We sell home-cleaning appliances, and our customers ask for help with high windows that they can't reach safely from outside.
We need a window cleaning robot that works by itself on an upright pane.

1. Volume: 50,000 a year.
2. It works from one side of the glass, on single or double glazing, framed or frameless. It must not run off a free edge.
3. It turns and travels in every direction on panes from 350 mm square upward, and rubs the glass rather than only passing a cloth over it.
4. Size without the cord: at most 330 x 160 mm on the glass and 90 mm high. Mass without water: at most 1.25 kg.
5. With a full load of water, it presses itself on the glass with at least four times its weight.
6. It carries 50 g of water and wets the glass as it works, whichever way up it is. The user refills it without tools.
7. It runs from our 24 V DC adapter, which gives 4 A, and 5 A for one second. The plug is 5.5 x 2.1 mm with an M12 x 1 locking nut. Normal cleaning takes at most 72 W.
8. If the mains fails, it stays on the glass for at least 15 minutes.
9. A safety rope ties to it. The tie point holds 800 N, pulled along the glass.
10. One control on the robot stops the movement without letting go of the glass.
11. The cloths come off and go on by hand for washing.
12. It works in damp air and on wet glass.
13. The maker is a plastics moulder with a hand assembly line. Its moulds open in two halves and have no side slides. Assembly has screwdrivers and small presses.

---

**What holding on asks**

I aim for 1.1 kg, or 1.15 kg with water, which weighs 11.3 N. Four times that is 45 N. Magnets would need a second body behind the glass, so the force has to come from suction.

The harder case is moving. If the robot swings about one end while it lies level, its weight acts 75 mm from that pivot: 10.8 N x 0.075 m = 0.81 N m. A full tank at the far end adds 0.10.

**Two pads instead of tracks**

A body with two tracks and one suction chamber fits the size limit. At 330 x 160 mm, though, its diagonal is 367 mm, so it can't turn on a 350 mm pane. A shorter one can, but it only drags its cloth, and every newton on the cloth is lost to the tracks' grip.

Two round pads do all the work. One grips while the body swings about it, and the other spins and scrubs. They measure 145 mm and stand 150 mm apart, so the robot spans 295 mm whichever way it turns.

Each pad ring presses on the cloth from radius 41.5 mm outward, and the vacuum fades toward the rim at 72.5. That works like a full circle of about 110 mm. Two circles at 2,800 Pa give 2 x 0.0095 m² x 2,800 = 53 N; I count on 51.

**One fan between the pads**

A fan over each pad would compete with that pad's drive for height. One fan in the middle feeds both through a duct. If one pad leaks, both lose vacuum, but the loss also warns of a free edge. A pressure gauge compares the duct with the room's air.

The impeller is 60 mm across and turns at 23,000 rpm, so its tips run at 72 m/s. With 1.2 x 72² = 6,200 Pa and a pressure coefficient of 0.55, I expect 3,400 Pa, of which the vents take 600. The bought brushless motor stands on the fan housing and ends 2 mm under the cover. This sets the height of the cover's spine.

Impeller and shroud are glass-filled nylon, moulded apart because a closed wheel can't leave a two-part mould. They are then welded and balanced.

**Turning a pad under a 90 mm limit**

A 38 mm motor standing on a planetary gearhead of about 30 mm would use the whole height and leave no room for the battery. I lay the motor flat. A brass worm drives a 34-tooth acetal wheel, whose 18-tooth pinion drives a 54-tooth nylon gear: 34 x 54/18 = 102.

The motor gives 22 mN m at 7,200 rpm. Through 102:1 at 54 % that is 1.2 N m at 70 rpm, and 2.0 N m at the current limit. Wiping takes 25.5 N x 0.62 x 0.0544 m = 0.86 N m, where 0.62 is my assumed friction for damp cloth. The seal adds 0.06.

The wiping pad must spin in the sense whose drag lifts the body. The other way, the gripping pad would have to hold 0.91 + 0.86 = 1.8 N m, twice what its cloth can. Both discs therefore turn either way.

At peak the worm pushes with about 50 N along its axis. A ball bearing on its tip takes this both ways, in a post braced by two ribs. The motor floats in saddles, so its bushes carry no thrust. A lead angle of 6.8 degrees has a tangent of 0.12, against friction near 0.08. The worm alone may therefore creep, and the bridge shorts the motor at rest.

**Grease and wet air in one body**

Chassis and gear cover are PC-ABS mouldings in the same resin, so they shrink alike. The chassis holds the lower bearings, gear pins and motor cradles, and one mould core sets those centres. The cover's pin eyes are slotted and its bearing seats have 0.2 mm of play, so the two mouldings don't fight.

Each gear train has a closed room beside the duct, on a foam gasket. The motors lie in vaults of their own. A little air, about 0.2 l/s, passes along each can to cool it.

Between chassis and turning disc lies a 4 mm foam ring squeezed to 3 mm, with PTFE on its rubbing side.

**Cloths that come off by hand**

The cloth stretches over a polypropylene ring. Six clips hold the ring to the disc, and twelve pointed lugs find their notches as it is pushed on. Without side slides the barbs can't be formed from the side, so blades of the mould reach them through windows in the ledge. A foam ring then closes the windows.

**Water in every attitude**

A pump would add a motor and a suction pipe that runs dry when the robot turns. A mesh atomiser needs only a wet wick. The welded polycarbonate tank sits in the button end and reaches along one side to the nozzle at the waist. A felt runs round its outer wall and along that arm. By estimate it lifts 24 ml an hour, and the spray takes 15.

The tank has room for about 59 ml before the felt's fibres. Its plug lies under one pad, which is unclipped for filling.

**Rope, power failure and stop**

The rope eye is glass-filled nylon, hooked into a deep socket of the chassis. The pull acts 11.2 mm below the socket's mouth, so the shank sees 800 x 11.2 = 8,960 N mm. With three ribs on its back, the weakest section, just below the mouth, has a modulus of about 110 mm³ and sees about 80 MPa.

A four-cell battery of 650 mAh feeds the fan and the controller, but not the discs. At 1.9 A, the most that they draw with the atomiser, it lasts 0.65/1.9 h = 20 minutes. A short press on the button stops discs and spray, and the fan runs on.

**Wires, assembly and service**

The battery lies over one disc and the main board over the other. Two combs keep the three leads from the button end clear of the fan, and no wire crosses a turning joint. The two leads to the cover have slack, so the cover can lie beside the chassis while they are plugged in.

Bearings, pins and output gears go into the chassis first. Each motor follows from above, with its worm already in mesh. Then come the rope eye, gear cover, fan, atomiser, tank, battery and board. The cover closes on six screws from below, and seals, discs and pads go on last. With the pads unclipped, all six screws can be reached past the discs.

**Against the brief**

- Volume and tooling: met for the plastic mouldings, which suit 50,000 a year and two-part moulds, except that the worm wheels' teeth are hobbed. Missed for the assembly line: two ultrasonic welds, the fan's balancing, soldering and the pads' sewing need more than screwdrivers and presses. Outside firms must weld the tank, weld and balance the fan, hob the wheels, solder boards and leads and sew the pads, at a price still to be asked. Six push-on spring washers hold the vents, since heat stakes would need a hot tool as well. The two hose nipples are plain, as barbs would be undercuts and the stretched hose grips without them.
- Size: met, 295 x 145 x 80.5 mm of 330 x 160 x 90. Mass: not shown. 1.1 kg is my aim against 1.25; the parts have to be added up.
- Pane of 350 mm: its 295 mm circle fits with 55 mm to spare, so it has room to turn there in short swings about alternate pads. A full swing about one pad needs 445 mm. Round pads leave a 7 mm strip along a frame and about 37 mm at each corner, measured on the diagonal.
- Holding force: met by calculation at the mass I aim for, 51 N against 45, or 4.5 times the loaded weight. The vacuum is to be tested.
- Travel in every direction: not shown, and to be tested. It depends on the cloth's friction and on the wiping pad's sense of spin. With one pad above the other, the weight no longer offsets the drag, whose 0.86 N m alone takes all of the gripping cloth's hold; a way round this has to be worked out first.
- One side of the glass: met, as suction needs nothing behind it. Free edges: missed. There is no edge sensor besides the gauge, which warns only as both pads lose their hold. Sensors must find the edge before a pad passes it, which is then to be tested; their place within 330 x 160 mm has to be worked out, and they may take turning room on the smallest pane.
- Water: room for 50 g is met, as 59 ml less at most a third of the felt's 13 leaves 54. Refilling without tools needs a pad pulled off by hand, so it is to be tested, like feed in every attitude.
- Supply: met at work, with 1.0 A for the fan, 1.5 for the discs and 0.1 for the rest, or 62 W against 72. With every drive at its rating it takes 3.8 A, above 72 W but within the adapter. The peak is 4.9 A, which the adapter gives for one second only, so the controller cuts the discs back to their rated current in that time. The socket on the robot's cord takes the adapter's plug and locking nut.
- Mains failure: met for time with new cells, 20 minutes against 15. Below 73 % of their capacity they fall short, so when to replace them has to be worked out. The vacuum at battery voltage is to be tested, and so is creep of the worms, since the bridges have no supply then and can't brake the motors.
- Rope: not shown. Damp PA6-GF30 breaks at about 110 MPa, but the eye's 80 leaves out the notches at its grooves and the bending inside the socket. Work out these and the socket's walls; then eye and socket are to be tested at 800 N.
- Stop control: met with a short press. A long one also stops the fan, so the user must hold the robot first. As a frightened user may press too long, the controller ignores a long press until the gauge shows that the robot is off the glass. Tilting it off by one end takes half the suction, at most about 2 x 0.0095 x 3,400 / 2 = 32 N, when the pads seal so well that the vents take nothing.
- Cloths by hand: to be tested. I estimate 60 N to push one on. Pulled straight it holds 200 N, so it must be peeled off at its rim.
- Damp air: the gears are closed off, and the boards come varnished, with their contacts and the gauge's ports kept free; to be tested. So is wet glass: a friction of 11.3/51 = 0.22 holds the weight, but travel counts on 0.62.

The model below still lacks the edge sensors. I won't release it until they are in, the points left open above are worked out, the tests are passed and the outside work is placed.

design.py (build123d, millimetres) builds the pieces and their assembly, and ends with product, the parts list, where each made piece names the folder of its shop programs. Its other words: bodies: what moves as one, the first standing still; joins: how the copies of a body hold; joints: a tree, each at 0 in the pose drawn; stops: copies that meet at the end of a range; couples: gears, screws, belts and cables; followers: pushed along until they touch; cables: drawn only; order: each copy with the way it comes from, and how far; show: about six seconds of the product at work; yearly: how many are made in a year; spec: the ratings, loads, sizes and flows of such a product; drives: what moves each axis; tools: tool points with their payload. Part 1 of 3:

FILE: design.py
"""The glass is z = 0, and x runs toward the button."""

import functools
import math

from build123d import *


# Moulding and fastening
WALL, RIB = 2, 1.2
DRAFT, RIB_DRAFT = 1, 0.6
PLAY = 0.15  # between mouldings that locate each other
STACK = 0.3  # over pieces that the cover only keeps in their place
PRESS, PIN_PRESS = 0.08, 0.04  # on the diameter; bearings and pins are also shut in between shoulders
BOSS_D, PILOT_D, CLEAR_D = 6.2, 2.4, 3.2  # for 2.9 mm thread-forming screws
SMALL_BOSS_D, SMALL_PILOT_D, SMALL_CLEAR_D = 4.6, 1.7, 2.4  # for 2.2 mm ones
MOTOR_CLEAR_D = 2.7  # for M2.5

# Shell
END_X, END_R, WAIST_Y = 74, 68.5, 63
BASE_Z, SEAM_Z, DECK_Z, TOP_Z = 21, 38, 66.5, 80.5
FLOOR_Z = BASE_Z + WALL
BAND_LEAN, COVER_LEAN, FOOT_R, SHOULDER_R = 3, 7, 1.5, 3
DECK_ALONG_R, DECK_ACROSS_R, SPINE_R, SPINE_FADE = 1200, 260, 272, 1.5
FLANK_Y = (33, 29, 28, 28, 26.4, 26.4, 25.8, 22.5)  # poles of the spine's flank: four on the deck, four on the crown
TONGUE_IN, TONGUE_H, BAND_IN = 1.55, 2.8, 2.9
SHELL_SCREWS = [(side * x, side * y) for x, y in ((100, 53.5), (112.5, -45.5), (36, 54.5)) for side in (1, -1)]
POST_Z, POST_D, WELL_D = 44, 9.2, 6.4
SOUND_X, SOUND_R = -92.5, 3.2
HORN, HORN_Z = (-102, -86.5, -10, 12), 46.4
CORD_X, CORD_D, BUSH_D, BUSH_SEAT_Z = -132, 5, 7.4, 58.8
CLAMP_Z, CLAMP_T, CLAMP_Y, BUSH_NECK_D = 51, 1, 9, 6

# Vents
VENT_TIP, VENT_STRAIGHT, VENT_IN_Y, VENT_OUT_Y, VENT_BROW = 72.5, 56, 26, 33.9, 3
VENT_SUNK, VENT_T, VENT_FLOOR_Z = 0.4, 3.5, 63
VENT_ROWS, VENT_PITCH, VENT_HOLE_D = ((31.7, 15), (30.1, 14)), 5.25, 1.4
PEG_XS, PEG_Y, PEG_D, PEG_L, PEG_DROP = (-47, 0, 47), 37.8, 2.4, 2.4, 4.2
WASHER_D, WASHER_T, WASHER_H = 6.4, 0.3, 0.8  # push-on spring washers, which hold the vents on the pegs

# Button
KEY_X, KEY_CORNER, BEZEL_R, KEY_R, KEY_SLOPE = 83.6, 8.2, 5.4, 4.05, 16.5
SWITCH_BOARD_Z, SWITCH_BOARD_T = 56, 1.2
SWITCH_FREE_H, SWITCH_STROKE, KEY_PRELOAD = 5, 1.3, 0.35  # the preload takes up 0.3 of tolerances either way
SWITCH_H, KEY_TRAVEL = SWITCH_FREE_H - KEY_PRELOAD, SWITCH_STROKE - KEY_PRELOAD
SWITCH_BOARD_X, SWITCH_BOARD_Y, SWITCH_LEAD_X, SWITCH_LEAD_PITCH = (64, 101), 21.5, 67.5, 3.6
SWITCH_SCREWS = [(86, 17.5), (86, -17.5)]
BEZEL_Z = SWITCH_BOARD_Z + SWITCH_BOARD_T
BEZEL_STEP_Z, BEZEL_SEAT_Z, KEY_FLANGE_T = BEZEL_Z + 3.1, BEZEL_Z + 4.1, 0.9  # the flange clears the board by 2.2

# Pads, rings and discs
DISC_X, PAD_R, PAD_H, CLOTH, PAD_EDGE_R, HEM_R = 75, 72.5, 15, 4, 7, 49.5
RING_R = PAD_R - CLOTH + 1.4  # it stretches the pad by 2 %
COLLAR_IN_R, COLLAR_OUT_R, COLLAR_Z, COLLAR_LEAN = 46, 47.7, 17.8, 0.13
CLIPS, CLIP_W, NOTCH_W, NOTCH_Z = 6, 5, 7, 8.5
BARB, BARB_Z, BARB_SLOPE, LUG_Z = 0.7, 15.9, 30, (11.5, 13.5)
DISC_R, DISC_Z, DISC_WEB_Z = 45.85, 17, 15.3
SKIRT_R, SKIRT_Z = 44, 17.8
SEAL_IN_R, SEAL_OUT_R, SEAL_T, SEAL_SQUEEZE, SLIP_T = 38, 42, 4, 1, 0.5
LEDGE_R, LEDGE_Z, RIM_SEAL_R, RIM_SEAL_T = 41.5, CLOTH + 1.8, (42, 46.3), 2
RIM_Z = LEDGE_Z + 0.67 * RIM_SEAL_T
STUD_RS, STUDS, STUD_H = (57, 63), 24, 1.2

# Disc drive: u runs along the motor and v across it, both from the disc's axis
DRIVE_TURN = -10
SPUR_M, GEAR_TEETH, PINION_TEETH, WORM_M, WHEEL_TEETH, WORM_D = 1, 54, 18, 0.8, 34, 6.8
BACKLASH = 0.1  # off each tooth; the worm's centre distance may close by 0.19 before it binds
SWELL = 0.006  # the nylon gear is moulded this much small, and grows in damp air
SPUR_RATIO, LEAD_ANGLE = GEAR_TEETH / PINION_TEETH, math.degrees(math.asin(WORM_M / WORM_D))
WHEEL_M = WORM_M / math.cos(math.radians(LEAD_ANGLE))  # the module in the wheel's plane, and along the worm
MOTOR_V, MOTOR_Z, MOTOR_FACE_U, MOTOR_SHAFT_L = -45, 37.5, 4.5, 14
MOTOR_D, MOTOR_L, MOTOR_BOSS_D, MOTOR_HOLES, MOTOR_SHAFT_D, MOTOR_TAG = 27.7, 38, 10, 16, 2.3, 10.5  # the standard 385 can
WHEEL_V = MOTOR_V + (WORM_D + WHEEL_M * WHEEL_TEETH) / 2
WHEEL_U = math.sqrt((SPUR_M * (GEAR_TEETH + PINION_TEETH) / 2) ** 2 - WHEEL_V**2)
WORM_U, WORM_L, THREAD_L, JOURNAL_AT, WORM_BORE, WORM_BORE_L, WORM_LEAD = 9, 27, 19.5, 21.5, 2.27, 12, math.pi * WHEEL_M
WORM_MESH = WHEEL_U - WORM_U  # along the worm, where a groove faces the wheel
WORM_ROOT_D, WORM_TIP_D, WORM_ROOT_W = WORM_D - 2.5 * WORM_M, WORM_D + 2 * WORM_M, 0.6
TIP_BORE, TIP_D, TIP_W, TIP_RACE_D, TIP_SHIELD_D = 4, 9, 4, 5.6, 7.4  # 684, the ball bearing on the worm's tip
JOURNAL_D, TIP_U = TIP_BORE + 0.005, WORM_U + JOURNAL_AT
CIRCLIP_GROOVE_D, CIRCLIP_GROOVE_W, CIRCLIP_D, CIRCLIP_T = 3.2, 0.65, 7, 0.6  # DIN 6799
GEAR_Z, PINION_Z, WHEEL_Z = (25.8, 32.8), (25.5, 33.5), (33.5, 40.5)
PIN_D, PIN_L, PIN_Z, PIN_BOSS_Z = 4, 22, 22, 26.8
BORE_D, BEARING_D, BEARING_W, RACE_D, LOW_BEARING_Z, HIGH_BEARING_Z = 12, 21, 5, 14.9, 17.5, 30  # 6801
UPPER_PLAY, EYE_PLAY = 0.2, (0.3, 0.1)  # for unequal shrinkage: round the upper bearings, and along and across the motor at the gear pins
HEX_AF, HEX_Z, DISC_HUB_Z = 9, (10.5, 15.5), 8.5
CRADLE_US = (MOTOR_FACE_U - 1.5, MOTOR_FACE_U - MOTOR_L + 6)
THRUST_RIB_V, THRUST_RIB_T, THRUST_RIB_Z = 3, 1.5, WHEEL_Z[0] - 1  # either side of the worm's axis

# Gear cover
GASKET_T, GASKET_INSETS, CASE_Z, CASE_TOP_Z, WORM_TOP_Z = 1.5, (-0.5, 2.8), 24, 37, 46
CASE_R, WHEEL_CASE_R, LOBE_R, HUMP_R, HUMP_U = 31, 17.4, 6.3, 16.3, (-41.5, 9)
WORM_CASES = [(3.5, 23.3, -60.3, -28.7), (12, 38.9, -53.9, -27)]
GEAR_SCREW, WORM_SCREW = (24.8, 20.8), (17, -54)
DUCT_X, DUCT_Y, WING_U, AIR_WINDOW = 62, 24, (-52, -8), (31.9, 36.1, 15)
BLEED_US, BLEED_D, THROAT_U, THROAT_Z = (-4, -12, -20), 1.6, (-38, -32), 31
PLATE_T, PLATE_HALF, PLATE_FOOT, PLATE_R, PLATE_TOP_R = 1, HUMP_R - WALL - 0.25, MOTOR_Z - CASE_Z, 1.5, 14
WIRE_V, WIRE_Z, WIRE_SEAL_W, WIRE_SEAL_H = -49.5, 26.7, 8, 5.4
GRID_H, PORT, ROOM_PORT, NIPPLE_D, NIPPLE_BORE, NIPPLE_L = 0.8, (-40.5, 2), (-37, -30), 3.5, 1.2, 6

# Fan
FAN_SCREWS = [(x, y) for x in (37.5, -37.5) for y in (12.5, -12.5)]
FAN_R, FAN_TOP_Z, FAN_WALL, FAN_COLLAR_R, FAN_COLLAR_Z, FAN_CAN_R = 35, 54, 1.8, 22, 60, 15.5
IMPELLER_R, EYE_R, BLADES, BLADE_Z, IMPELLER_HUB_Z = 30, 11, 9, (40.5, 46.5), (42.5, 49)
FAN_SHAFT_D, FAN_FLAT, FAN_PRESS, FAN_PILOT_D, FAN_HOLES_R = 4, 1.5, 0.06, 9, 9.5

# Tank and spray
WINDOW_Y, WINDOW_Z, WINDOW_R, TANK_LID_T = 35.3, 28, 1.2, 1.5
SUMP, SUMP_Z = (124.5, 135.5, -17, 17), 19.6
TANK_X, TANK_Y, DOME_Y, TANK_IN, TANK_WALL, TANK_TOP_Z = 112.5, (-40, 48), 44, 3.2, 1.4, 54.2
TANK_SEAM_Z = SEAM_Z - TANK_LID_T - STACK
FILLER, FILLER_D, TETHER_L, TETHER_D, BREATHER_X = (130, 4), 6, 16.5, 2.4, 122
POD_Z, POD_Y, POD_X, NEAR_POD_X = 17, (36.5, 57.5), 24, 2
NOZZLE, NOZZLE_EARS, NOZZLE_TURN, HEAD_R, ARM_W, EAR_Z = (4, 47), 13.5, 25, 9, 12, TANK_SEAM_Z - WALL
MESH_D, MESH_T, MESH_TAG, MESH_TAG_W, SEAT_D, SEAT_H, SEAT_SQUEEZE = 13.8, 0.7, (-7.4, 6.6), 2, 16.6, 4, 0.8
WICK_D, WICK_L, FEED_W, FEED_Z = 10, 4.5, 8, FLOOR_Z + TANK_WALL
FEED_R, FEED_END = END_R - TANK_IN - TANK_WALL - FEED_W / 2 - 0.6, -34

# Rope eye
ROPE_X, ROPE_Y, ROPE_Z, ROPE_T, ROPE_OVAL, ROPE_TILT, ROPE_HOLE_D = 11.7, -53, 14.4, 4, (8.7, 6.4), 25, 5.5
ROPE_NECK, ROPE_SHANK, ROPE_RIB_H, ROPE_SEAT_Z, ROPE_TOP_Z = 13, 17, 4.5, 36, 41
ROPE_COLLAR_R, ROPE_RIB_W, ROPE_GROOVE_AT, ROPE_WALL, ROPE_GUSSET = 6.2, 3, 4.4, 3, (14.5, -34)
ROPE_BAR_Z = ROPE_Z - (ROPE_HOLE_D / 2 + ROPE_OVAL[1]) / 2  # the rope is knotted round the bar under the hole

# Battery and main board
BATTERY, CELL_D, CELL_L, TAPE_T = (70, 15.5), 14.4, 52, 1
BATTERY_Z = CASE_TOP_Z + GRID_H + TAPE_T
TAPE_AT, TAPE_SIZE, GUARD_SIZE, GUARD_T = (73, 9), (36, 30), (46, 42), 0.5
BOARD_Z, BOARD_T = 40, 1.6
SUPPLY_D, WIRE_D, CORE_D = 1.7, 1.3, 0.9  # over the insulation of AWG 20 for the supply, AWG 24 for power and AWG 28 for signals
COMB_XS, COMB_YS, COMB_Z = (8, -27), (-38, -41, -44), (41, 47)
BOARD_OUTLINE = [(-46, -47), (-46, 13), (-124, 13), (-124, -29), (-104, -47)]
BOARD_SCREWS, BOARD_REST = [(-119, 8), (-119, -24), (-52, -41.5)], (-51, 7)
GAUGE, GAUGE_PORTS, GAUGE_H = (-66, -1), ((0.7, 3.1), (-0.9, -3.1)), 10
JST = {  # pitch, length beyond the pins, width, height, height with the plug
    "VH": (3.96, 5.8, 9.7, 10.9, 16.5),
    "XH": (2.5, 4.9, 5.75, 7, 9.8),
    "PH": (2, 3.9, 4.5, 6, 8),
}
PIN_ROWS, VH_HOLE_D, VH_PEG, VH_PEG_D = {"VH": 0.35, "XH": 0.53, "PH": 0.53}, 1.7, (-1.5, 3.4), 1.4  # the pins lie so far off the body's middle
SOCKETS = {  # series, ways, x, y, turn
    "supply": ("VH", 2, -79.5, -17.5, 180),
    "battery": ("XH", 3, -50.5, -28, 90),
    "motor A": ("XH", 2, -60, 8.5, 0),
    "motor B": ("XH", 2, -62, -42.5, 0),
    "fan": ("XH", 4, -50.5, -14, 90),
    "switch": ("PH", 3, -73, -43, 0),
    "atomiser": ("PH", 2, -76, 9, 0),
}

JACK_D, JACK_L, JACK_AT, JACK_TURN, JACK_TILT = 16.5, 46, (-119.5, -68.5), 154, 45
JACK_NOSE_D, JACK_NOSE_L = 12, 5  # M12 x 1, for the locking nut of the lead's plug

DRIVES = [Location((-DISC_X, 0, 0), (0, 0, DRIVE_TURN + 180)), Location((DISC_X, 0, 0), (0, 0, DRIVE_TURN))]
DISCS = [Location((-DISC_X, 0, 0)), Location((DISC_X, 0, 0))]
SIDES = [Rot(0, 0, 0), Rot(0, 0, 180)]
ON_BASE = (Align.CENTER, Align.CENTER, Align.MIN)


# ---------------------------------------------------------------- sketches and drafted features


def polygon(points, r=0):
    face = Face(Wire.make_polygon(points))
    face = face if face.normal_at().Z > 0 else Face(Wire.make_polygon(points[::-1]))
    return face.fillet_2d(r, face.vertices()) if r else face


def oblong(x0, x1, y0, y1, r=0):
    return polygon([(x0, y0), (x1, y0), (x1, y1), (x0, y1)], r)


def circles(d, *spots):
    return [Face(Wire.make_circle(d / 2, Plane((x, y, 0)))) for x, y in spots or [(0, 0)]]


def strip(a, b, width):
    side = (Vector(b) - Vector(a)).normalized().cross(Vector(0, 0, width / 2))
    return polygon([Vector(a) + side, Vector(b) + side, Vector(b) - side, Vector(a) - side])


def half_section(*points):
    """A profile of (radius, height) to revolve about z."""
    return Face(Wire.make_polygon([(r, 0, z) for r, z in points]))


def listed(shapes):
    return shapes if isinstance(shapes, list) else [shapes]


def copies(places, shapes):
    return [place * shape for place in places for shape in listed(shapes)]


def around(count, start=0):
    return [Rot(0, 0, start + 360 * k / count) for k in range(count)]


def polar(r, degrees):
    return r * math.cos(math.radians(degrees)), r * math.sin(math.radians(degrees))


def spot(place, *point):
    return tuple((place * Pos(*point)).position)[: len(point)]


def drafted(faces, z0, z1, draft=DRAFT):
    """Extrusions that have the sketch's size at z0 and narrow toward z1, upward or downward."""
    way = Vector(0, 0, abs(z1 - z0))
    solids = [Solid.extrude_taper(face, way, draft) if draft else Solid.extrude(face, way) for face in listed(faces)]
    return [Pos(0, 0, z0) * (solid if z1 > z0 else solid.mirror(Plane.XY)) for solid in solids]


def boss(faces, z0, z1, draft=RIB_DRAFT):
    add(drafted(faces, z0, z1, draft))


def pocket(faces, z0, z1, draft=RIB_DRAFT):
    add(drafted(faces, z0, z1, draft), mode=Mode.SUBTRACT)


def holes(d, spots, z0, z1, lead=0.3, draft=0):
    """Cored holes that open at z0 with a lead-in."""
    step, lean = math.copysign(lead, z1 - z0), abs(z1 - z0) * math.tan(math.radians(draft))
    mouth = [(d / 2 + lead, z0), (d / 2, z0 + step)] if lead else [(d / 2, z0)]
    pin = Solid.revolve(half_section((0, z0), *mouth, (d / 2 - lean, z1), (0, z1)), 360, Axis.Z)
    add([Pos(x, y) * pin for x, y in spots], mode=Mode.SUBTRACT)


def hoop(r0, r1, z0, z1):
    """The section of a round rib with draft on both sides, rooted at z0."""
    lean = abs(z1 - z0) * math.tan(math.radians(RIB_DRAFT))
    return half_section((r0, z0), (r1, z0), (r1 - lean, z1), (r0 + lean, z1))


def nipple():
    """A plain hose nipple that stands on z = 0, with a root inside the wall."""
    r = NIPPLE_D / 2
    return Solid.revolve(half_section((0, -0.8), (r, -0.8), (r - 0.05, NIPPLE_L - 0.4), (r - 0.35, NIPPLE_L), (0, NIPPLE_L)), 360, Axis.Z)


def upright(face, x0, x1):
    """A sketch in y and z, drawn out along x."""
    return Solid.extrude(Plane.YZ.offset(x0) * face, (x1 - x0, 0, 0))


def rounded(corners):
    """A polygon of x, y and corner radius."""
    face = polygon([(x, y) for x, y, _ in corners])
    for x, y, r in corners:
        face = face.fillet_2d(r, face.vertices().sort_by_distance((x, y))[:1]) if r else face
    return face


def merged(faces):
    with BuildSketch() as plan:
        add(faces)
    return plan.sketch.face()


def sector(r0, r1, half_angle):
    inner, outer = ([polar(r, a) for a in (-half_angle, 0, half_angle)] for r in (r0, r1))
    return Face(Wire([Edge.make_three_point_arc(*outer), Edge.make_line(outer[2], inner[2]), Edge.make_three_point_arc(*inner[::-1]), Edge.make_line(inner[0], outer[0])]))


def hexagon(across):
    return polygon([polar(across / math.sqrt(3), 60 * k) for k in range(6)])


def toothed(module, teeth, turn=0):
    """An involute wheel of 20 degrees pressure angle, with a tooth at the angle turn."""
    pitch, pressure = module * teeth / 2, math.radians(20)
    base, tip, root = pitch * math.cos(pressure), pitch + module, pitch - 1.25 * module
    involute = lambda angle: math.tan(angle) - angle
    half = lambda r: math.degrees((math.pi * module / 2 - BACKLASH) / (2 * pitch) + involute(pressure) - involute(math.acos(min(base / r, 1))))
    radii, edges = (root, pitch, tip), []
    for k in range(teeth):
        middle = turn + 360 * k / teeth
        rising, falling = [polar(r, middle - half(r)) for r in radii], [polar(r, middle + half(r)) for r in radii[::-1]]
        edges += [Edge.make_three_point_arc(*rising), Edge.make_line(rising[2], falling[0]), Edge.make_three_point_arc(*falling)]
        edges.append(Edge.make_line(falling[2], polar(root, middle + 360 / teeth - half(root))))
    return Face(Wire(edges))


# ---------------------------------------------------------------- the skin


def outline(inset=0):
    """The shell's plan: two round ends joined by hollow arcs."""
    waist_r = (END_X**2 + WAIST_Y**2 - END_R**2) / (2 * (END_R - WAIST_Y))
    share = (END_R - inset) / (END_R + waist_r)
    x, y, tip, waist = END_X * (1 - share), (WAIST_Y + waist_r) * share, END_X + END_R - inset, WAIST_Y - inset
    arcs = [((x, -y), (tip, 0), (x, y)), ((x, y), (0, waist), (-x, y)), ((-x, y), (-tip, 0), (-x, -y)), ((-x, -y), (0, -waist), (x, -y))]
    return Face(Wire([Edge.make_three_point_arc(*arc) for arc in arcs]))


def deck(x, y):
    return DECK_Z - x * x / (2 * DECK_ALONG_R) - y * y / (2 * DECK_ACROSS_R)


def rise(x):
    """The spine's height over the deck, which fades out at both ends."""
    height = TOP_Z - x * x / (2 * SPINE_R) - deck(x, 0)
    return (height + math.hypot(height, SPINE_FADE)) / 2


def crown(x):
    return deck(x, 0) + rise(x)


def roof_section(x, down, inward):
    edge, ys = END_R + 6, [y - inward for y in FLANK_Y]
    tangent = lambda at, y: deck(x, at) - (y - at) * at / DECK_ACROSS_R - down
    flank = [(y, tangent(ys[0], y)) for y in ys[:4]] + [(y, tangent(ys[-1], y) + rise(x)) for y in ys[4:]]
    wing = [(y, tangent(edge, y)) for y in (edge, (edge + ys[0]) / 2)] + flank[:1]
    top = [flank[-1], (0, tangent(ys[-1], 0) + rise(x)), (-ys[-1], flank[-1][1])]
    other = lambda poles: [(-y, z) for y, z in poles[::-1]]
    curves = [Edge.make_bezier(*[(x, y, z) for y, z in poles]) for poles in (wing, flank, top, other(flank), other(wing))]
    corners = [(x, -edge, wing[0][1]), (x, -edge, BASE_Z), (x, edge, BASE_Z), (x, edge, wing[0][1])]
    return Wire(curves + [Edge.make_line(a, b) for a, b in zip(corners, corners[1:])])


@functools.cache
def roof(down=0, inward=0):
    """All that lies under the deck and the spine, or under a surface so far inside them."""
    return Solid.make_loft([roof_section(x, down, inward) for x in range(-150, 151, 10)])


@functools.cache
def dome(wall=0):
    """The cover's outer body, or the body one wall inside it."""
    with BuildPart() as body:
        boss(outline(wall), SEAM_Z, TOP_Z + 5, COVER_LEAN)
        add(roof(wall, 0.85 * wall), mode=Mode.INTERSECT)
        sides = body.faces().filter_by(GeomType.CONE)
        fillet([edge for edge in sides.edges() if edge.bounding_box().min.Z > POST_Z], SHOULDER_R - wall)
    return body.part


def vent_opening(gap=0):
    """The window in the spine's flank: a plan that curves in at its ends, under an arch."""
    tip, out, inner = VENT_TIP - gap, VENT_OUT_Y - gap, VENT_IN_Y - 4
    with BuildSketch() as plan:
        with BuildLine():
            end = TangentArc((VENT_STRAIGHT, out), (tip + 1, VENT_IN_Y + 0.6 - gap), tangent=(1, 0))
            Polyline(end @ 1, (tip + 1, inner), (0, inner), (0, out), end @ 0)
        make_face()
        mirror(about=Plane.YZ)
    brow = [(x, crown(x) - VENT_BROW - gap) for x in (-tip, 0, tip)]
    sill = [brow[2], (tip + 0.5, 55), (-tip - 0.5, 55), brow[0]]
    arch = Face(Wire([Edge.make_three_point_arc(*brow), *(Edge.make_line(a, b) for a, b in zip(sill, sill[1:]))]))
    arch = arch.fillet_2d(3 - gap, arch.vertices().sort_by(Axis.Y)[2:])
    with BuildPart() as opening:
        extrude(Pos(0, 0, 56) * plan.sketch, amount=TOP_Z - 56, dir=(0, 0, 1))
        extrude(Plane.XZ * arch, amount=WAIST_Y, dir=(0, 1, 0), mode=Mode.INTERSECT)
    return opening.part


def key_shape(r):
    """The button's rounded triangle, about its own centre."""
    return polygon([polar(KEY_CORNER + 2 * r, 120 * k) for k in range(3)], r)


def key_plane(proud):
    return Plane((0, 0, crown(KEY_X) + proud), z_dir=(math.tan(math.radians(KEY_SLOPE)), 0, 1), x_dir=(1, 0, -math.tan(math.radians(KEY_SLOPE))))


def peg_z(x):
    """Where the washer meets the vent."""
    return deck(x, PEG_Y) - PEG_DROP


def toward_wall(x, y, reach):
    """A point so far beyond (x, y) on the way to the nearest side wall."""
    way = Vector(x - math.copysign(END_X, x), y) if abs(x) > END_X else Vector(0, y)
    return Vector(x, y) + way.normalized() * reach


# ---------------------------------------------------------------- cover


def make_top_cover():
    high = TOP_Z - 8
    clamp_screws = [(CORD_X, CLAMP_Y), (CORD_X, -CLAMP_Y)]
    with BuildPart() as room:  # what the inside leaves free
        add(dome(WALL))
        boss(outline(TONGUE_IN - PLAY), SEAM_Z, SEAM_Z + TONGUE_H + 0.3, DRAFT)
        boss(Pos(KEY_X, 0) * key_shape(BEZEL_R + 1.7), BEZEL_Z, BEZEL_SEAT_Z)
        pocket(circles(BOSS_D + 0.2, *SHELL_SCREWS), 62, POST_Z)
        pocket([strip((x, y), toward_wall(x, y, 11), RIB + 0.2) for x, y in SHELL_SCREWS], 62, POST_Z + 1)
        pocket([strip((x, y), (x, y * 1.3), RIB + 0.2) for x in (-ROPE_X, ROPE_X) for y in (-50, 50)], 62, ROPE_TOP_Z + STACK)
        pocket([strip((TANK_X + 4, y), (TANK_X + 18, y), RIB) for y in (-22, 22)], 62, TANK_TOP_Z + STACK)
        pocket(Pos(KEY_X, 0) * key_shape(BEZEL_R + 1.7), high, BEZEL_SEAT_Z)
        pocket(circles(SMALL_BOSS_D + 0.2, *SWITCH_SCREWS), high, BEZEL_Z)
        x0, x1, y0, y1 = HORN  # a shaft leads the sounder and the lamps to the four holes
        pocket([strip((x0 - 0.6, y), (x1 + 0.6, y), 1.5) for y in (y0, y1)] + [strip((x, y0 - 0.6), (x, y1 + 0.6), 1.5) for x in (x0, x1)], DECK_Z, HORN_Z)
        pocket(circles(BUSH_D + 3.2, (CORD_X, 0)) + circles(SMALL_BOSS_D + 0.2, *clamp_screws), 62, CLAMP_Z)
    with BuildPart() as cover:
        add(dome())
        add(room.part, mode=Mode.SUBTRACT)
        add(copies(SIDES, vent_opening()), mode=Mode.SUBTRACT)
        pocket(Pos(KEY_X, 0) * key_shape(BEZEL_R + 0.2), BEZEL_SEAT_Z - 1, high + 2)
        # cord hole with a flat seat
        holes(BUSH_D + 0.2, [(CORD_X, 0)], CLAMP_Z, 62)
        pocket(circles(9.3, (CORD_X, 0)), 61, BUSH_SEAT_Z)
        # four dimpled holes over the sounder and the lamps
        dimple = Solid.revolve(half_section((0, 1), (1.2, 1), (0.9, -0.6), (0.65, -0.7), (0.65, -4), (0, -4)), 360, Axis.Z)
        add([Pos(SOUND_X + x, y, crown(SOUND_X + x)) * Rot(0, 0, 45) * dimple for x, y in (polar(SOUND_R, 90 * k) for k in range(4))], mode=Mode.SUBTRACT)
        # pilot holes
        for screw in SHELL_SCREWS:
            holes(PILOT_D, [screw], POST_Z, deck(*screw) - WALL, draft=RIB_DRAFT)
        holes(SMALL_PILOT_D, SWITCH_SCREWS, BEZEL_Z, BEZEL_Z + 6.6, lead=0.2)
        holes(SMALL_PILOT_D, clamp_screws, CLAMP_Z, CLAMP_Z + 6.3, lead=0.2)
        # pegs for the washers that hold the vents
        r = PEG_D / 2
        peg = Solid.revolve(half_section((0, 3), (r + 0.04, 3), (r - 0.02, 0.4 - PEG_L), (r - 0.4, -PEG_L), (0, -PEG_L)), 360, Axis.Z)
        add(copies(PEGS, peg))
    return cover.part


def make_vent():
    with BuildPart() as flange:  # lies under the deck
        boss(oblong(-52, 52, VENT_OUT_Y - 2.5, PEG_Y + 4, 2), 57, 70)
        add(roof(WALL + 0.04, 0.85 * WALL), mode=Mode.INTERSECT)
    with BuildPart() as vent:
        add(vent_opening(0.12))
        add(roof(VENT_SUNK, VENT_SUNK), mode=Mode.INTERSECT)
        add(flange.part)
        add(roof(VENT_T, 2.2), mode=Mode.SUBTRACT)
        # the sunk field with two staggered rows of holes
        pocket(polygon([(-40, 33), (-36.3, 29), (36.3, 29), (40, 33)], 0.6), VENT_FLOOR_Z + 5, VENT_FLOOR_Z, DRAFT)
        with BuildSketch(Plane.XY.offset(VENT_FLOOR_Z + 1)):
            for y, count in VENT_ROWS:
                with Locations((0, y)), GridLocations(VENT_PITCH, 0, count, 1):
                    Circle(VENT_HOLE_D / 2)
        extrude(amount=-5, mode=Mode.SUBTRACT)
        for x in PEG_XS:  # flat seats for the washers
            boss(circles(WASHER_D + 0.2, (x, PEG_Y)), peg_z(x) + 1.5, peg_z(x))
            holes(PEG_D + 0.2, [(x, PEG_Y)], peg_z(x) + 4, peg_z(x) - 1, lead=0)
    return vent.part


def make_bezel():
    with BuildPart() as bezel:
        boss(key_shape(BEZEL_R + 0.05), BEZEL_SEAT_Z, 75)
        split(bisect_by=key_plane(0.2), keep=Keep.BOTTOM)
        boss(key_shape(BEZEL_R + 1.5), BEZEL_Z, BEZEL_SEAT_Z)
        pocket(key_shape(KEY_R + 0.25), BEZEL_STEP_Z, 76)
        pocket(key_shape(KEY_R + 1.3), BEZEL_Z, BEZEL_STEP_Z)
    return bezel.part


def make_button():
    foot = BEZEL_STEP_Z - KEY_FLANGE_T
    with BuildPart() as hollow:
        boss(key_shape(KEY_R - 1.3), foot, 75)
        split(bisect_by=key_plane(-1.2), keep=Keep.BOTTOM)
        pocket(circles(2.6), 76, BEZEL_Z + SWITCH_H)
    with BuildPart() as relief:  # the on-off mark that the thumb feels
        with BuildSketch(Plane.XY.offset(64)):
            SlotArc(Edge.make_three_point_arc(polar(3.35, 48), polar(3.35, 180), polar(3.35, -48)), 1.1)
            with Locations((2.8, 0)):
                SlotOverall(4.4, 1.1)
        extrude(amount=8, dir=(0, 0, 1))
        split(bisect_by=key_plane(0.1), keep=Keep.TOP)
    with BuildPart() as button:
        boss(key_shape(KEY_R + 0.05), foot, 75)
        split(bisect_by=key_plane(0.5), keep=Keep.BOTTOM)
        fillet(button.faces().sort_by(Axis.Z)[-1].edges(), 0.5)
        boss(key_shape(KEY_R + 1.05), foot, BEZEL_STEP_Z)
        add([hollow.part, relief.part], mode=Mode.SUBTRACT)
    return button.part


def make_switch_board():
    with BuildPart() as board:
        extrude(Pos(-KEY_X, 0) * oblong(*SWITCH_BOARD_X, -SWITCH_BOARD_Y, SWITCH_BOARD_Y, 3), amount=SWITCH_BOARD_T)
        with Locations(*[(x - KEY_X, y) for x, y in SWITCH_SCREWS]):
            Hole(SMALL_CLEAR_D / 2)
    return board.part


FORK = BUSH_NECK_D / 2 + 0.1
CLAMP_OUTLINE = [(-4, -12.5, 1.5), (7, -12.5, 1.5), (7, 12.5, 1.5), (-4, 12.5, 1.5), (-4, FORK, 1), (FORK, FORK, 3), (FORK, -FORK, 3), (-4, -FORK, 1)]  # x, y, corner radius


def make_cord_clamp():
    with BuildPart() as clamp:  # a fork in the neck of the cord's bush
        with BuildSketch():
            add(rounded(CLAMP_OUTLINE))
            with Locations((0, CLAMP_Y), (0, -CLAMP_Y)):
                Circle(SMALL_CLEAR_D / 2, mode=Mode.SUBTRACT)
        extrude(amount=CLAMP_T)
    return clamp.part


# ---------------------------------------------------------------- chassis and gear cover


def pods(inset=0):
    """The two blisters under the waist."""
    near, far = POD_Y[0] + inset, POD_Y[1] - inset
    return [oblong(inset - POD_X, POD_X - inset, near, far, 6 - inset), oblong(inset - POD_X, NEAR_POD_X - inset, -far, -near, 6 - inset)]


def window(gap, z0, z1):
    """The opening for the tank in the band's end, with round lower corners."""
    top = WINDOW_Y - gap
    sill = top - (z1 - z0) * math.tan(math.radians(RIB_DRAFT))
    return upright(rounded([(-sill, z0, WINDOW_R), (sill, z0, WINDOW_R), (top, z1, 0), (-top, z1, 0)]), TANK_X + 10, END_X + END_R + 20)


WHEELS = [spot(drive, WHEEL_U, WHEEL_V) for drive in DRIVES]
GEAR_SCREWS = [spot(drive, *GEAR_SCREW) for drive in DRIVES]
WORM_SCREWS = [spot(drive, *WORM_SCREW) for drive in DRIVES]
HEAD = Location((*NOZZLE, 0), (0, 0, NOZZLE_TURN))
NOZZLE_SCREWS = [spot(HEAD, side * NOZZLE_EARS, 0) for side in (1, -1)]
HUBS = [(-DISC_X, 0), (DISC_X, 0)]


def motor_can(d, u0, u1):
    return Solid.make_cylinder(d / 2, u1 - u0, Plane((u0, MOTOR_V, MOTOR_Z), z_dir=(1, 0, 0)))


def gear_plans(inset):
    """One closed gearbox in plan, so far inside its outer wall: the spur stage, and the worm stage."""
    lobe = circles(2 * (LOBE_R - inset), GEAR_SCREW) + [strip((0, 0), GEAR_SCREW, 2 * (LOBE_R - inset))]
    boxes = [rounded([(u0 + inset, v0 + inset, 0), (u1 - inset, v0 + inset, 5 - inset), (u1 - inset, v1 - inset, 0), (u0 + inset, v1 - inset, 0)]) for u0, u1, v0, v1 in WORM_CASES]
    return circles(2 * (CASE_R - inset)) + lobe, circles(2 * (WHEEL_CASE_R - inset), (WHEEL_U, WHEEL_V)) + boxes


def motor_plan(inset):
    half = HUMP_R + 0.2 - inset
    return oblong(HUMP_U[0] + inset, HUMP_U[1] - inset, MOTOR_V - half, MOTOR_V + half, 3.5 - inset)


def duct_plans(inset):
    """The suction duct under the fan, which shares a wall with each motor's vault, and what the gearboxes take from its ends."""
    wing = oblong(WING_U[0] + inset, WING_U[1] - 3.5 * inset, MOTOR_V + HUMP_R + 0.2 - WALL + inset, 0)
    duct = circles(2 * (FAN_R - inset)) + [oblong(inset - DUCT_X, DUCT_X - inset, inset - DUCT_Y, DUCT_Y - inset)] + copies(DRIVES, wing)
    return duct, circles(2 * (CASE_R - WALL + inset), *HUBS)


def disc_seat():
    """Under the floor at each disc: the skirt, the seal's land and inner guide, and the ribbed bearing boss."""
    with BuildPart() as seat:
        revolve(hoop(SEAL_OUT_R + 0.25, SKIRT_R, BASE_Z + 1, SKIRT_Z))
        revolve(hoop(SEAL_IN_R - 1, SEAL_OUT_R + 1, BASE_Z + 1, DISC_Z + SLIP_T + SEAL_T - SEAL_SQUEEZE))
        revolve(hoop(SEAL_IN_R - 1.7, SEAL_IN_R - 0.25, BASE_Z + 1, SKIRT_Z + 0.4))
        boss(circles(BEARING_D + 4.4), BASE_Z + 1, LOW_BEARING_Z - 1.5)
        boss(copies(around(6), strip((BEARING_D / 2 + 1, 0), (SEAL_IN_R - 1, 0), 1.5)), BASE_Z + 1, SKIRT_Z + 0.7)
    return seat.part


def tip_seat(d, u0, u1):
    """A slot with a round bottom and a flared mouth, that opens upward from the worm's axis."""
    r = d / 2
    sides = [(r, 0), (r + 0.02, 1.5), (r + 0.4, 2.2), (-r - 0.4, 2.2), (-r - 0.02, 1.5), (-r, 0)]
    slot = Face(Wire([Edge.make_three_point_arc((-r, 0), (0, -r), (r, 0)), *(Edge.make_line(a, b) for a, b in zip(sides, sides[1:]))]))
    return upright(Pos(MOTOR_V, MOTOR_Z) * slot, u0, u1)


def tip_post(grow, z0, z1):
    """A drafted post under the worm's bearing, so much larger than the bearing at its foot."""
    plan = lambda g: oblong(TIP_U - g, TIP_U + TIP_W + g, MOTOR_V - TIP_D / 2 - g, MOTOR_V + TIP_D / 2 + g, g + 0.7).outer_wire()
    return Solid.make_loft([Pos(0, 0, z0) * plan(grow), Pos(0, 0, z1) * plan(grow - (z1 - z0) * math.tan(math.radians(RIB_DRAFT)))], ruled=True)


TIP_CORE_Z = MOTOR_Z - TIP_D / 2 - WALL


def motor_cradle():
    with BuildPart() as post:  # its shoulders take the worm's thrust both ways from the bearing's outer ring
        add(tip_post(1.6, FLOOR_Z - 1, MOTOR_Z + 2))
        add([tip_seat(TIP_D + 0.02, TIP_U - 0.03, TIP_U + TIP_W + 0.03), tip_seat(TIP_SHIELD_D, TIP_U - 3, TIP_U + TIP_W + 3)], mode=Mode.SUBTRACT)
        pocket(circles(WHEEL_M * (WHEEL_TEETH + 2) + 1.2, (WHEEL_U, WHEEL_V)) + [oblong(TIP_U - 3, TIP_U + 1.3, MOTOR_V + 2, MOTOR_V + 7)], MOTOR_Z + 2, WHEEL_Z[0] - 0.5)
    with BuildPart() as cradle:  # the motor is free to slide in two saddles, so that its bushes carry no thrust
        boss([oblong(u - 0.9, u + 0.9, MOTOR_V - 11, MOTOR_V + 11) for u in CRADLE_US], FLOOR_Z - 1, MOTOR_Z - 7)
        add(motor_can(MOTOR_D, HUMP_U[0], MOTOR_FACE_U + 1), mode=Mode.SUBTRACT)
        add(post.part)
        # two ribs under the worm brace the post against its thrust
        boss([strip((WORM_U, MOTOR_V + v), (TIP_U - 0.5, MOTOR_V + v), THRUST_RIB_T) for v in (-THRUST_RIB_V, THRUST_RIB_V)], FLOOR_Z, THRUST_RIB_Z)
    return cradle.part


def gasket_guides():
    """Low ribs along the gasket's inner edge."""
    near, far = GASKET_INSETS[1] + PLAY, GASKET_INSETS[1] + PLAY + RIB
    side = MOTOR_V - HUMP_R - 0.2
    drive = [oblong(CRADLE_US[1] - 6, CRADLE_US[0] - 3, side + near, side + far), Rot(0, 0, 135) * sector(CASE_R - far, CASE_R - near, 145),
             Pos(WHEEL_U, WHEEL_V) * Rot(0, 0, 25) * sector(WHEEL_CASE_R - far, WHEEL_CASE_R - near, 35)]
    return copies(DRIVES, drive) + copies(around(2, 90), sector(FAN_R - far, FAN_R - near, 35))


def rope_slot(grow, r=0):
    return Pos(ROPE_X, ROPE_Y) * oblong(-ROPE_SHANK / 2 - grow, ROPE_SHANK / 2 + grow, -ROPE_T / 2 - grow, ROPE_T / 2 + ROPE_RIB_H + grow, r)


def rope_gusset():
    """It backs the socket's inner wall, and slopes down under motor B's leads."""
    (x, toe), wall = ROPE_GUSSET, ROPE_Y + ROPE_T / 2 + ROPE_RIB_H + ROPE_WALL
    with BuildPart() as gusset:
        boss(strip((x, wall - 1), (x, toe), WALL), FLOOR_Z, ROPE_SEAT_Z)
        add(upright(polygon([(wall - 1, FLOOR_Z), (toe, FLOOR_Z), (toe, FLOOR_Z + 1), (wall + 0.5, ROPE_SEAT_Z), (wall - 1, ROPE_SEAT_Z)]), x - WALL, x + WALL), mode=Mode.INTERSECT)
    return gusset.part


def make_chassis():
    inset = (SEAM_Z - BASE_Z - FOOT_R) * math.tan(math.radians(BAND_LEAN)) + FOOT_R
    foot = [Pos(0, 0, BASE_Z + FOOT_R + z) * outline(inset - out) for out, z in (polar(FOOT_R, angle) for angle in (-90, -68, -46, -24, -BAND_LEAN))]  # the band's round lower edge
    with BuildPart() as chassis:
        loft(foot)
        loft([foot[-1], Pos(0, 0, SEAM_Z) * outline()], ruled=True)
        boss(outline(TONGUE_IN), SEAM_Z, SEAM_Z + TONGUE_H, DRAFT)
        boss(pods(), BASE_Z + 0.5, POD_Z, 8)
        fillet(chassis.faces().filter_by(Plane.XY).group_by(Axis.Z)[0].edges(), 1.5)
        pocket(outline(BAND_IN - 0.2), SEAM_Z + TONGUE_H, FLOOR_Z)
        pocket(pods(WALL), FLOOR_Z, POD_Z + WALL, DRAFT)
        add(window(-0.15, WINDOW_Z, SEAM_Z + TONGUE_H), mode=Mode.SUBTRACT)
        pocket(oblong(SUMP[0] - 0.25, SUMP[1] + 0.25, SUMP[2] - 0.25, SUMP[3] + 0.25, 3.25), FLOOR_Z, BASE_Z)
        add(copies(DISCS, disc_seat()))
        # bearing seats with a shoulder under the outer ring, and air windows that open into the duct, outside the gearboxes
        holes(BEARING_D - PRESS, HUBS, FLOOR_Z, LOW_BEARING_Z, lead=0.5)
        holes(BEARING_D - 2.6, HUBS, POD_Z - 2, LOW_BEARING_Z, lead=0, draft=DRAFT)
        pocket(copies(SIDES, [DISCS[0] * Rot(0, 0, side * (AIR_WINDOW[2] + 3)) * sector(*AIR_WINDOW) for side in (1, -1)]), FLOOR_Z, BASE_Z, 0)
        # gear pins, motor cradles and the gasket's guides
        boss(circles(8, *WHEELS), FLOOR_Z, PIN_BOSS_Z)
        holes(PIN_D - PIN_PRESS, WHEELS, PIN_BOSS_Z, PIN_Z)
        add(copies(DRIVES, motor_cradle()))
        add(copies(DRIVES, tip_post(-0.1, BASE_Z, TIP_CORE_Z)), mode=Mode.SUBTRACT)
        boss(gasket_guides(), FLOOR_Z, FLOOR_Z + GASKET_T + 0.2, 0)
        # bosses for the gear cover, the fan, the board and the tank's head
        for spots, root, top in (
            (GEAR_SCREWS + FAN_SCREWS, FLOOR_Z, CASE_TOP_Z - WALL),
            (WORM_SCREWS, FLOOR_Z, WORM_TOP_Z - WALL),
            (BOARD_SCREWS, FLOOR_Z, BOARD_Z),
            (NOZZLE_SCREWS, POD_Z + WALL, EAR_Z),
        ):
            boss(circles(BOSS_D + 0.2, *spots), root, top)
            holes(PILOT_D, spots, top, root - 0.2, draft=RIB_DRAFT)
        # the nozzle with two ribs that centre the atomiser's seat, and the nipple that gives the pressure gauge the room's air
        holes(7, [NOZZLE], POD_Z, POD_Z + WALL, lead=1)
        boss([HEAD * strip((side * (SEAT_D / 2 + PLAY), 0), (side * (NOZZLE_EARS - 2), 0), RIB) for side in (1, -1)], POD_Z + WALL, FLOOR_Z - 1)
        add(Pos(*ROOM_PORT, FLOOR_Z) * nipple())
        holes(NIPPLE_BORE, [ROOM_PORT], BASE_Z, FLOOR_Z + NIPPLE_L, lead=0)
        # two combs that hold the leads clear of the fan
        boss([strip((x, COMB_YS[0] + 2.2), (x, COMB_YS[-1] - 2.2), WALL) for x in COMB_XS], FLOOR_Z, COMB_Z[1])
        pocket([strip((x - 2, y), (x + 2, y), WIRE_D + 0.15) for x in COMB_XS for y in COMB_YS], COMB_Z[1], COMB_Z[0])
        # posts for the shell's screws, with wells from below
        boss(circles(POST_D, *SHELL_SCREWS), FLOOR_Z, POST_Z)
        boss([strip((x, y), toward_wall(x, y, 6.6 if abs(x) > END_X else 8.2), RIB + 0.2) for x, y in SHELL_SCREWS], FLOOR_Z, SEAM_Z - 2)
        pocket(circles(WELL_D, *SHELL_SCREWS), BASE_Z, POST_Z - WALL)
        holes(CLEAR_D, SHELL_SCREWS, POST_Z, POST_Z - WALL, lead=0)
        # the rope eye's deep socket, tied to the band; one of its walls runs on under the floor, beside the eye
        boss(rope_slot(ROPE_WALL + 0.2, ROPE_WALL), FLOOR_Z, ROPE_SEAT_Z)
        add(rope_gusset())
        boss([strip((ROPE_X + x, ROPE_Y), (ROPE_X + x, 1.5 - WAIST_Y), RIB + 0.2) for x in (-9, 0, 9)], FLOOR_Z, ROPE_SEAT_Z)
        boss(Pos(ROPE_X + ROPE_SHANK / 2 + 0.3, ROPE_Y) * oblong(0, 2.4, -ROPE_T / 2, ROPE_T / 2 + ROPE_RIB_H, 0.8), BASE_Z, SKIRT_Z, DRAFT)
        pocket(rope_slot(0.3), ROPE_SEAT_Z, BASE_Z)
    return chassis.part


def hump(inset):
    """The vault over one motor."""
    r, lean = HUMP_R - inset, math.tan(math.radians(DRAFT))
    spring = [(MOTOR_V + y, MOTOR_Z + z) for y, z in (polar(r, DRAFT), (0, r), polar(r, 180 - DRAFT))]
    spread = (spring[0][1] - CASE_Z) * lean
    foot = [spring[2], (spring[2][0] - spread, CASE_Z), (spring[0][0] + spread, CASE_Z), spring[0]]
    vault = Face(Wire([Edge.make_three_point_arc(*spring), *(Edge.make_line(a, b) for a, b in zip(foot, foot[1:]))]))
    with BuildPart() as body:
        extrude(Plane.YZ.offset(HUMP_U[0] - 1) * vault, amount=HUMP_U[1] - HUMP_U[0] + 2, dir=(1, 0, 0))
        add(drafted(oblong(HUMP_U[0] + inset, HUMP_U[1] - inset, MOTOR_V - 30, MOTOR_V + 30), CASE_Z, TOP_Z), mode=Mode.INTERSECT)
        ends = body.faces().sort_by(Axis.X)
        fillet([edge for face in (ends[0], ends[-1]) for edge in face.edges() if edge.center().Z > CASE_Z + 1], 3 - inset)
    return body.part


@functools.cache
def gear_room(inset=0):
    """The gear cover's outer body, or its five rooms so far inside it."""
    (spur, worm), (duct, ends) = gear_plans(inset), duct_plans(inset)
    with BuildPart() as body:
        boss(duct, CASE_Z, CASE_TOP_Z - inset, DRAFT)
        pocket(ends, CASE_Z, CASE_TOP_Z, -DRAFT)
        boss(copies(DRIVES, spur), CASE_Z, CASE_TOP_Z - inset, DRAFT)
        boss(copies(DRIVES, worm), CASE_Z, WORM_TOP_Z - inset, DRAFT)
        add(copies(DRIVES, hump(inset)))
    return body.part


def wire_notch(more=0):
    """The arch in the motor's end wall that the wire seal fills, seen along the wires."""
    half, low, high = WIRE_SEAL_W / 2 + more, CASE_Z - WIRE_Z, CASE_Z - WIRE_Z + WIRE_SEAL_H + more
    notch = polygon([(-half - 0.4, low), (half + 0.4, low), (half, high), (-half, high)])
    return notch.fillet_2d(2, notch.vertices().sort_by(Axis.Y)[2:])


WIRE_EXIT = Location(Plane((HUMP_U[0], WIRE_V, WIRE_Z), x_dir=(0, 1, 0), z_dir=(1, 0, 0)))

def make_gear_cover():
    ceiling, worm_ceiling, eye_z = CASE_TOP_Z - WALL, WORM_TOP_Z - WALL, WHEEL_Z[1] + 0.4
    with BuildPart() as saddles:
        boss([oblong(u - 0.9, u + 0.9, MOTOR_V - 11, MOTOR_V + 11) for u in CRADLE_US], MOTOR_Z + HUMP_R, MOTOR_Z + 8)
        add(motor_can(2 * HUMP_R - WALL, *HUMP_U), mode=Mode.INTERSECT)
        add(motor_can(MOTOR_D, *HUMP_U), mode=Mode.SUBTRACT)
    with BuildPart() as cap:  # holds the worm's bearing down
        boss(strip((TIP_U + TIP_W / 2, MOTOR_V - 4), (TIP_U + TIP_W / 2, MOTOR_V + 4), WALL), worm_ceiling, eye_z)
        add(motor_can(TIP_D + 0.02, TIP_U, TIP_U + TIP_W), mode=Mode.SUBTRACT)
    with BuildSketch() as eye:
        with Locations((WHEEL_U, WHEEL_V)):
            SlotOverall(PIN_D + EYE_PLAY[0], PIN_D + EYE_PLAY[1])
    with BuildPart() as cover:
        add(gear_room())
        # a raised eye over each bearing, a grid of ribs round it, and the battery's cradle
        boss(circles(BEARING_D + 1, *HUBS), CASE_TOP_Z, CASE_TOP_Z + GRID_H)
        grid = [strip((-14, y), (26, y), RIB) for y in (-7, 7)] + [strip((x, -12), (x, 24), RIB) for x in (-14, 0, 14)] + [strip((-20, 17), (20, 17), RIB)]
        boss(copies(SIDES, copies(DISCS[1:], grid)), CASE_TOP_Z, CASE_TOP_Z + GRID_H)
        x, y = BATTERY
        ends = [strip((x + side * (CELL_L / 2 + 1), 0), (x + side * (CELL_L / 2 + 1), 6), 1.4) for side in (1, -1)]
        boss(ends + [strip((x - 9, y - 2 * CELL_D - 1), (x + 4, y - 2 * CELL_D - 1), 1.4)], CASE_TOP_Z, CASE_TOP_Z + 7)
        boss(circles(3, BOARD_REST), CASE_TOP_Z, BOARD_Z)
        # the fan's pilot ring, and the nipple of the pressure hose
        revolve(hoop(FAN_R - FAN_WALL - 1.7, FAN_R - FAN_WALL - 0.35, CASE_TOP_Z, CASE_TOP_Z + 1.2))
        add(Pos(*PORT, CASE_TOP_Z) * nipple())
        add(gear_room(WALL), mode=Mode.SUBTRACT)
        holes(NIPPLE_BORE, [PORT], ceiling, CASE_TOP_Z + NIPPLE_L, lead=0)
        holes(2 * EYE_R + 3.3, [(0, 0)], CASE_TOP_Z, ceiling, lead=0.5)
        # upper bearing seats, relieved over the inner ring, and the slotted eyes of the gear pins
        boss(circles(BEARING_D + 3.8, *HUBS), ceiling, HIGH_BEARING_Z)
        holes(BEARING_D + UPPER_PLAY, HUBS, HIGH_BEARING_Z, ceiling, lead=0.5, draft=RIB_DRAFT)
        holes(BEARING_D - 2.6, HUBS, ceiling, ceiling + GRID_H, lead=0)
        boss(circles(7.6, *WHEELS), worm_ceiling, eye_z)
        pocket(copies(DRIVES, eye.sketch.face()), eye_z + 0.5, PIN_Z + PIN_L + 0.3, 0)
        holes(PIN_D + EYE_PLAY[0] + 0.05, WHEELS, eye_z, eye_z + 0.7, lead=0.5)
        add(copies(DRIVES, [*saddles.part.solids(), cap.part]))
        holes(CLEAR_D, GEAR_SCREWS + FAN_SCREWS, CASE_TOP_Z, ceiling, lead=0)
        holes(CLEAR_D, WORM_SCREWS, WORM_TOP_Z, worm_ceiling, lead=0)
        add(copies([drive * WIRE_EXIT for drive in DRIVES], drafted(wire_notch(), -1, WALL + 1, 0)), mode=Mode.SUBTRACT)
        # the fan draws 0.2 l/s in at three holes, along each motor and out through a throat to the duct, which holds the can's 6 W to a rise of 26 K
        holes(BLEED_D, [spot(drive, u, MOTOR_V) for drive in DRIVES for u in BLEED_US], MOTOR_Z + HUMP_R, MOTOR_Z + MOTOR_D / 2, lead=0)
        add(throats(), mode=Mode.SUBTRACT)
    return cover.part


def throats():
    return drafted(copies(DRIVES, oblong(*THROAT_U, MOTOR_V + HUMP_R - WALL - 1, MOTOR_V + HUMP_R + 1)), CASE_Z, THROAT_Z, DRAFT)


def gasket_plan():
    """It lies under every wall of the gear cover, and under the motor plates."""
    with BuildSketch() as plan:
        for inset, mode in zip(GASKET_INSETS, (Mode.ADD, Mode.SUBTRACT)):
            (spur, worm), (duct, ends) = gear_plans(inset), duct_plans(inset)
            add(copies(DRIVES, [*spur, *worm, motor_plan(inset)]) + [merged(duct) - ends], mode=mode)
        add(copies(DRIVES, oblong(MOTOR_FACE_U - 0.2, MOTOR_FACE_U + 3, MOTOR_V - PLATE_HALF, MOTOR_V + PLATE_HALF)))
    return plan.sketch.face()


def make_gasket():
    with BuildPart() as gasket:  # self-adhesive closed-cell foam, laid from its stiff liner and drawn at its free thickness
        extrude(gasket_plan(), amount=GASKET_T, dir=(0, 0, 1))
    return gasket.part


def make_wire_seal():
    with BuildPart() as seal:  # drawn at its free size; the wires go in through slits, which close when its arch squeezes it
        boss(wire_notch(0.7), WALL + 0.2, -0.6, 0)
        boss(wire_notch(1.4), WALL + 0.2, WALL + 1.2, 0)
        holes(WIRE_D, [(-1.3, 0), (1.3, 0)], -0.6, WALL + 1.2, lead=0)
        pocket([strip((x, 0), (x, -WIRE_SEAL_H), 1) for x in (-1.3, 1.3)], -0.6, WALL + 1.2, 0)
    return seal.part


def make_rope_eye():
    """Drawn flat, about the middle of its hole. On its back, a collar round the hole runs on in three ribs up the shank."""
    half, base, seat, top, face = ROPE_SHANK / 2, BASE_Z - ROPE_Z, ROPE_SEAT_Z - ROPE_Z, ROPE_TOP_Z - ROPE_Z, ROPE_T / 2
    both = lambda side: polygon(side + [(-x, y) for x, y in side[::-1]])
    back = -face - ROPE_RIB_H
    with BuildPart() as ribs:
        boss(merged([*circles(2 * ROPE_COLLAR_R), oblong(-ROPE_COLLAR_R, ROPE_COLLAR_R, 0, top)]), -face, back)
        chamfer([edge for edge in ribs.faces().sort_by(Axis.Z)[0].edges() if edge.center().Y < seat], 0.6)
        pocket([oblong(side * ROPE_RIB_W / 2, side * (ROPE_COLLAR_R - ROPE_RIB_W), ROPE_GROOVE_AT, top + 1, 0.7) for side in (1, -1)], back, -face)
    with BuildPart() as eye:
        with BuildSketch(Plane.XY.offset(-face)):
            Ellipse(*ROPE_OVAL, rotation=ROPE_TILT)
            add(both([(half, base), (half, seat), (half + 2, seat), (half + 2, top - 1), (half + 1, top)]))
        extrude(amount=ROPE_T)
        boss(both([(ROPE_NECK / 2, 0), (ROPE_NECK / 2, base / 2), (half, base)]), -face, face - 0.5, 0)
        add(ribs.part)
        for face_z in (face, back):
            holes(ROPE_HOLE_D, [(0, 0)], face_z, 0, lead=0.6)
    return eye.part


# ---------------------------------------------------------------- disc drive


PLATE_OUTLINE = [(-PLATE_HALF, -PLATE_FOOT, PLATE_R), (PLATE_HALF, -PLATE_FOOT, PLATE_R), (PLATE_HALF, PLATE_HALF, PLATE_TOP_R), (-PLATE_HALF, PLATE_HALF, PLATE_TOP_R)]


def make_motor_plate():
    with BuildPart() as plate:  # keeps the motor from turning, and shuts its vault off from the greased gearbox
        with BuildSketch():
            add(rounded(PLATE_OUTLINE))
            Circle(MOTOR_BOSS_D / 2 + 0.05, mode=Mode.SUBTRACT)
            with GridLocations(MOTOR_HOLES, 0, 2, 1):
                Circle(MOTOR_CLEAR_D / 2, mode=Mode.SUBTRACT)
        extrude(amount=PLATE_T)
    return plate.part


def make_worm():  # one start, right hand; a ball bearing is held on its tip between the neck and a circlip
    root, tip, bore, journal = WORM_ROOT_D / 2, WORM_TIP_D / 2, WORM_BORE / 2, JOURNAL_D / 2
    mouth = WORM_ROOT_W / 2 + (tip + 0.2 - root) * math.tan(math.radians(20))
    groove = half_section((root, -WORM_ROOT_W / 2), (tip + 0.2, -mouth), (tip + 0.2, mouth), (root, WORM_ROOT_W / 2))
    turn = Solid.sweep(groove, Wire([Edge.make_helix(WORM_LEAD, WORM_LEAD, WORM_D / 2)]), is_frenet=True)
    clip_z, clip_end, clip_r = JOURNAL_AT + TIP_W, JOURNAL_AT + TIP_W + CIRCLIP_GROOVE_W, CIRCLIP_GROOVE_D / 2
    with BuildPart() as worm:
        revolve(half_section((0, 0), (tip - 0.5, 0), (tip, 0.5), (tip, THREAD_L - 0.5), (tip - 0.5, THREAD_L), (0, THREAD_L)))
        for k in range(-6, 3):
            add(Pos(0, 0, WORM_MESH + k * WORM_LEAD) * turn, mode=Mode.SUBTRACT)
        revolve(half_section((0, THREAD_L), (root - 0.02, THREAD_L), (root - 0.02, JOURNAL_AT), (journal, JOURNAL_AT), (journal, clip_z), (clip_r, clip_z), (clip_r, clip_end),
                             (journal, clip_end), (journal, WORM_L - 0.3), (journal - 0.3, WORM_L), (0, WORM_L)))
        holes(WORM_BORE, [(0, 0)], 0, WORM_BORE_L)
    return worm.part


def make_compound_gear(hobbed=True):  # the wheel's teeth are helical, right hand, at the worm's lead angle
    bearing = math.degrees(math.atan2(WHEEL_V, WHEEL_U))
    pinion_turn = bearing + 180 + 180 / PINION_TEETH + (bearing + DRIVE_TURN) * SPUR_RATIO
    (low, high), twist = WHEEL_Z, math.degrees(math.tan(math.radians(LEAD_ANGLE)) / (WHEEL_M * WHEEL_TEETH / 2))  # degrees a mm
    hub_z, web, bore = PIN_BOSS_Z + 0.05, (WHEEL_Z[0], WHEEL_Z[0] + 1.8), PIN_D / 2 + 0.06
    with BuildPart() as gear:
        boss(toothed(SPUR_M, PINION_TEETH, pinion_turn), *PINION_Z, 0)
        if hobbed:
            wheel = Pos(0, 0, low) * toothed(WHEEL_M, WHEEL_TEETH, -90 - twist * (MOTOR_Z - low))
            add(Solid.extrude_linear_with_rotation(wheel, (0, 0, low), (0, 0, high - low), twist * (high - low)))
        else:
            boss(circles(WHEEL_M * (WHEEL_TEETH + 2) + 0.04), low, high, 0.5)
        revolve(hoop(3.7, 5.7, PINION_Z[0], web[0]), mode=Mode.SUBTRACT)
        revolve(hoop(3.7, 10.6, WHEEL_Z[1], web[1]), mode=Mode.SUBTRACT)
        pocket(circles(8), PINION_Z[0], hub_z, 0)
        revolve(half_section((0, hub_z), (bore + 0.35, hub_z), (bore + 0.06, hub_z + 0.3), (bore, web[0]), (bore + 0.07, WHEEL_Z[1]), (0, WHEEL_Z[1])), mode=Mode.SUBTRACT)
    return gear.part


def make_output_gear():
    journal, shoulder, top, web = (BORE_D + PRESS) / 2, RACE_D / 2 - 0.2, HIGH_BEARING_Z + BEARING_W - 0.2, (27, 29)
    rim = SPUR_M * GEAR_TEETH / 2 - 3.8
    with BuildPart() as gear:
        boss(toothed(SPUR_M * (1 - SWELL), GEAR_TEETH), *GEAR_Z, 0)
        pocket(circles(2 * rim), GEAR_Z[0], web[0], DRAFT)
        pocket(circles(2 * rim), GEAR_Z[1], web[1], DRAFT)
        with Locations((0, 0, web[1])), PolarLocations(17, 6):
            Hole(5)
        low = LOW_BEARING_Z + BEARING_W
        revolve(half_section((0, HEX_Z[1]), (journal - 0.4, HEX_Z[1]), (journal - 0.1, LOW_BEARING_Z), (journal, LOW_BEARING_Z + 0.3), (journal, low), (shoulder, low), (shoulder + 0.1, web[0]),
                             (shoulder + 0.1, web[1]), (shoulder, HIGH_BEARING_Z), (journal, HIGH_BEARING_Z), (journal, top - 0.4), (journal - 0.4, top), (0, top)))
        boss(hexagon(HEX_AF), HEX_Z[1], HEX_Z[0])
        pocket(circles(8.4), top, HEX_Z[1] + 1.5, DRAFT)
        holes(PILOT_D, [(0, 0)], HEX_Z[0], HEX_Z[1] + 1.5, draft=RIB_DRAFT)
    return gear.part


BARB_R, CLIP_IN_R = DISC_R - BARB, COLLAR_IN_R + 0.05
BARB_ROOT_Z = BARB_Z - (CLIP_IN_R - BARB_R) * math.tan(math.radians(BARB_SLOPE))
NOTCH_Y = (CLIP_W + NOTCH_W) / 2
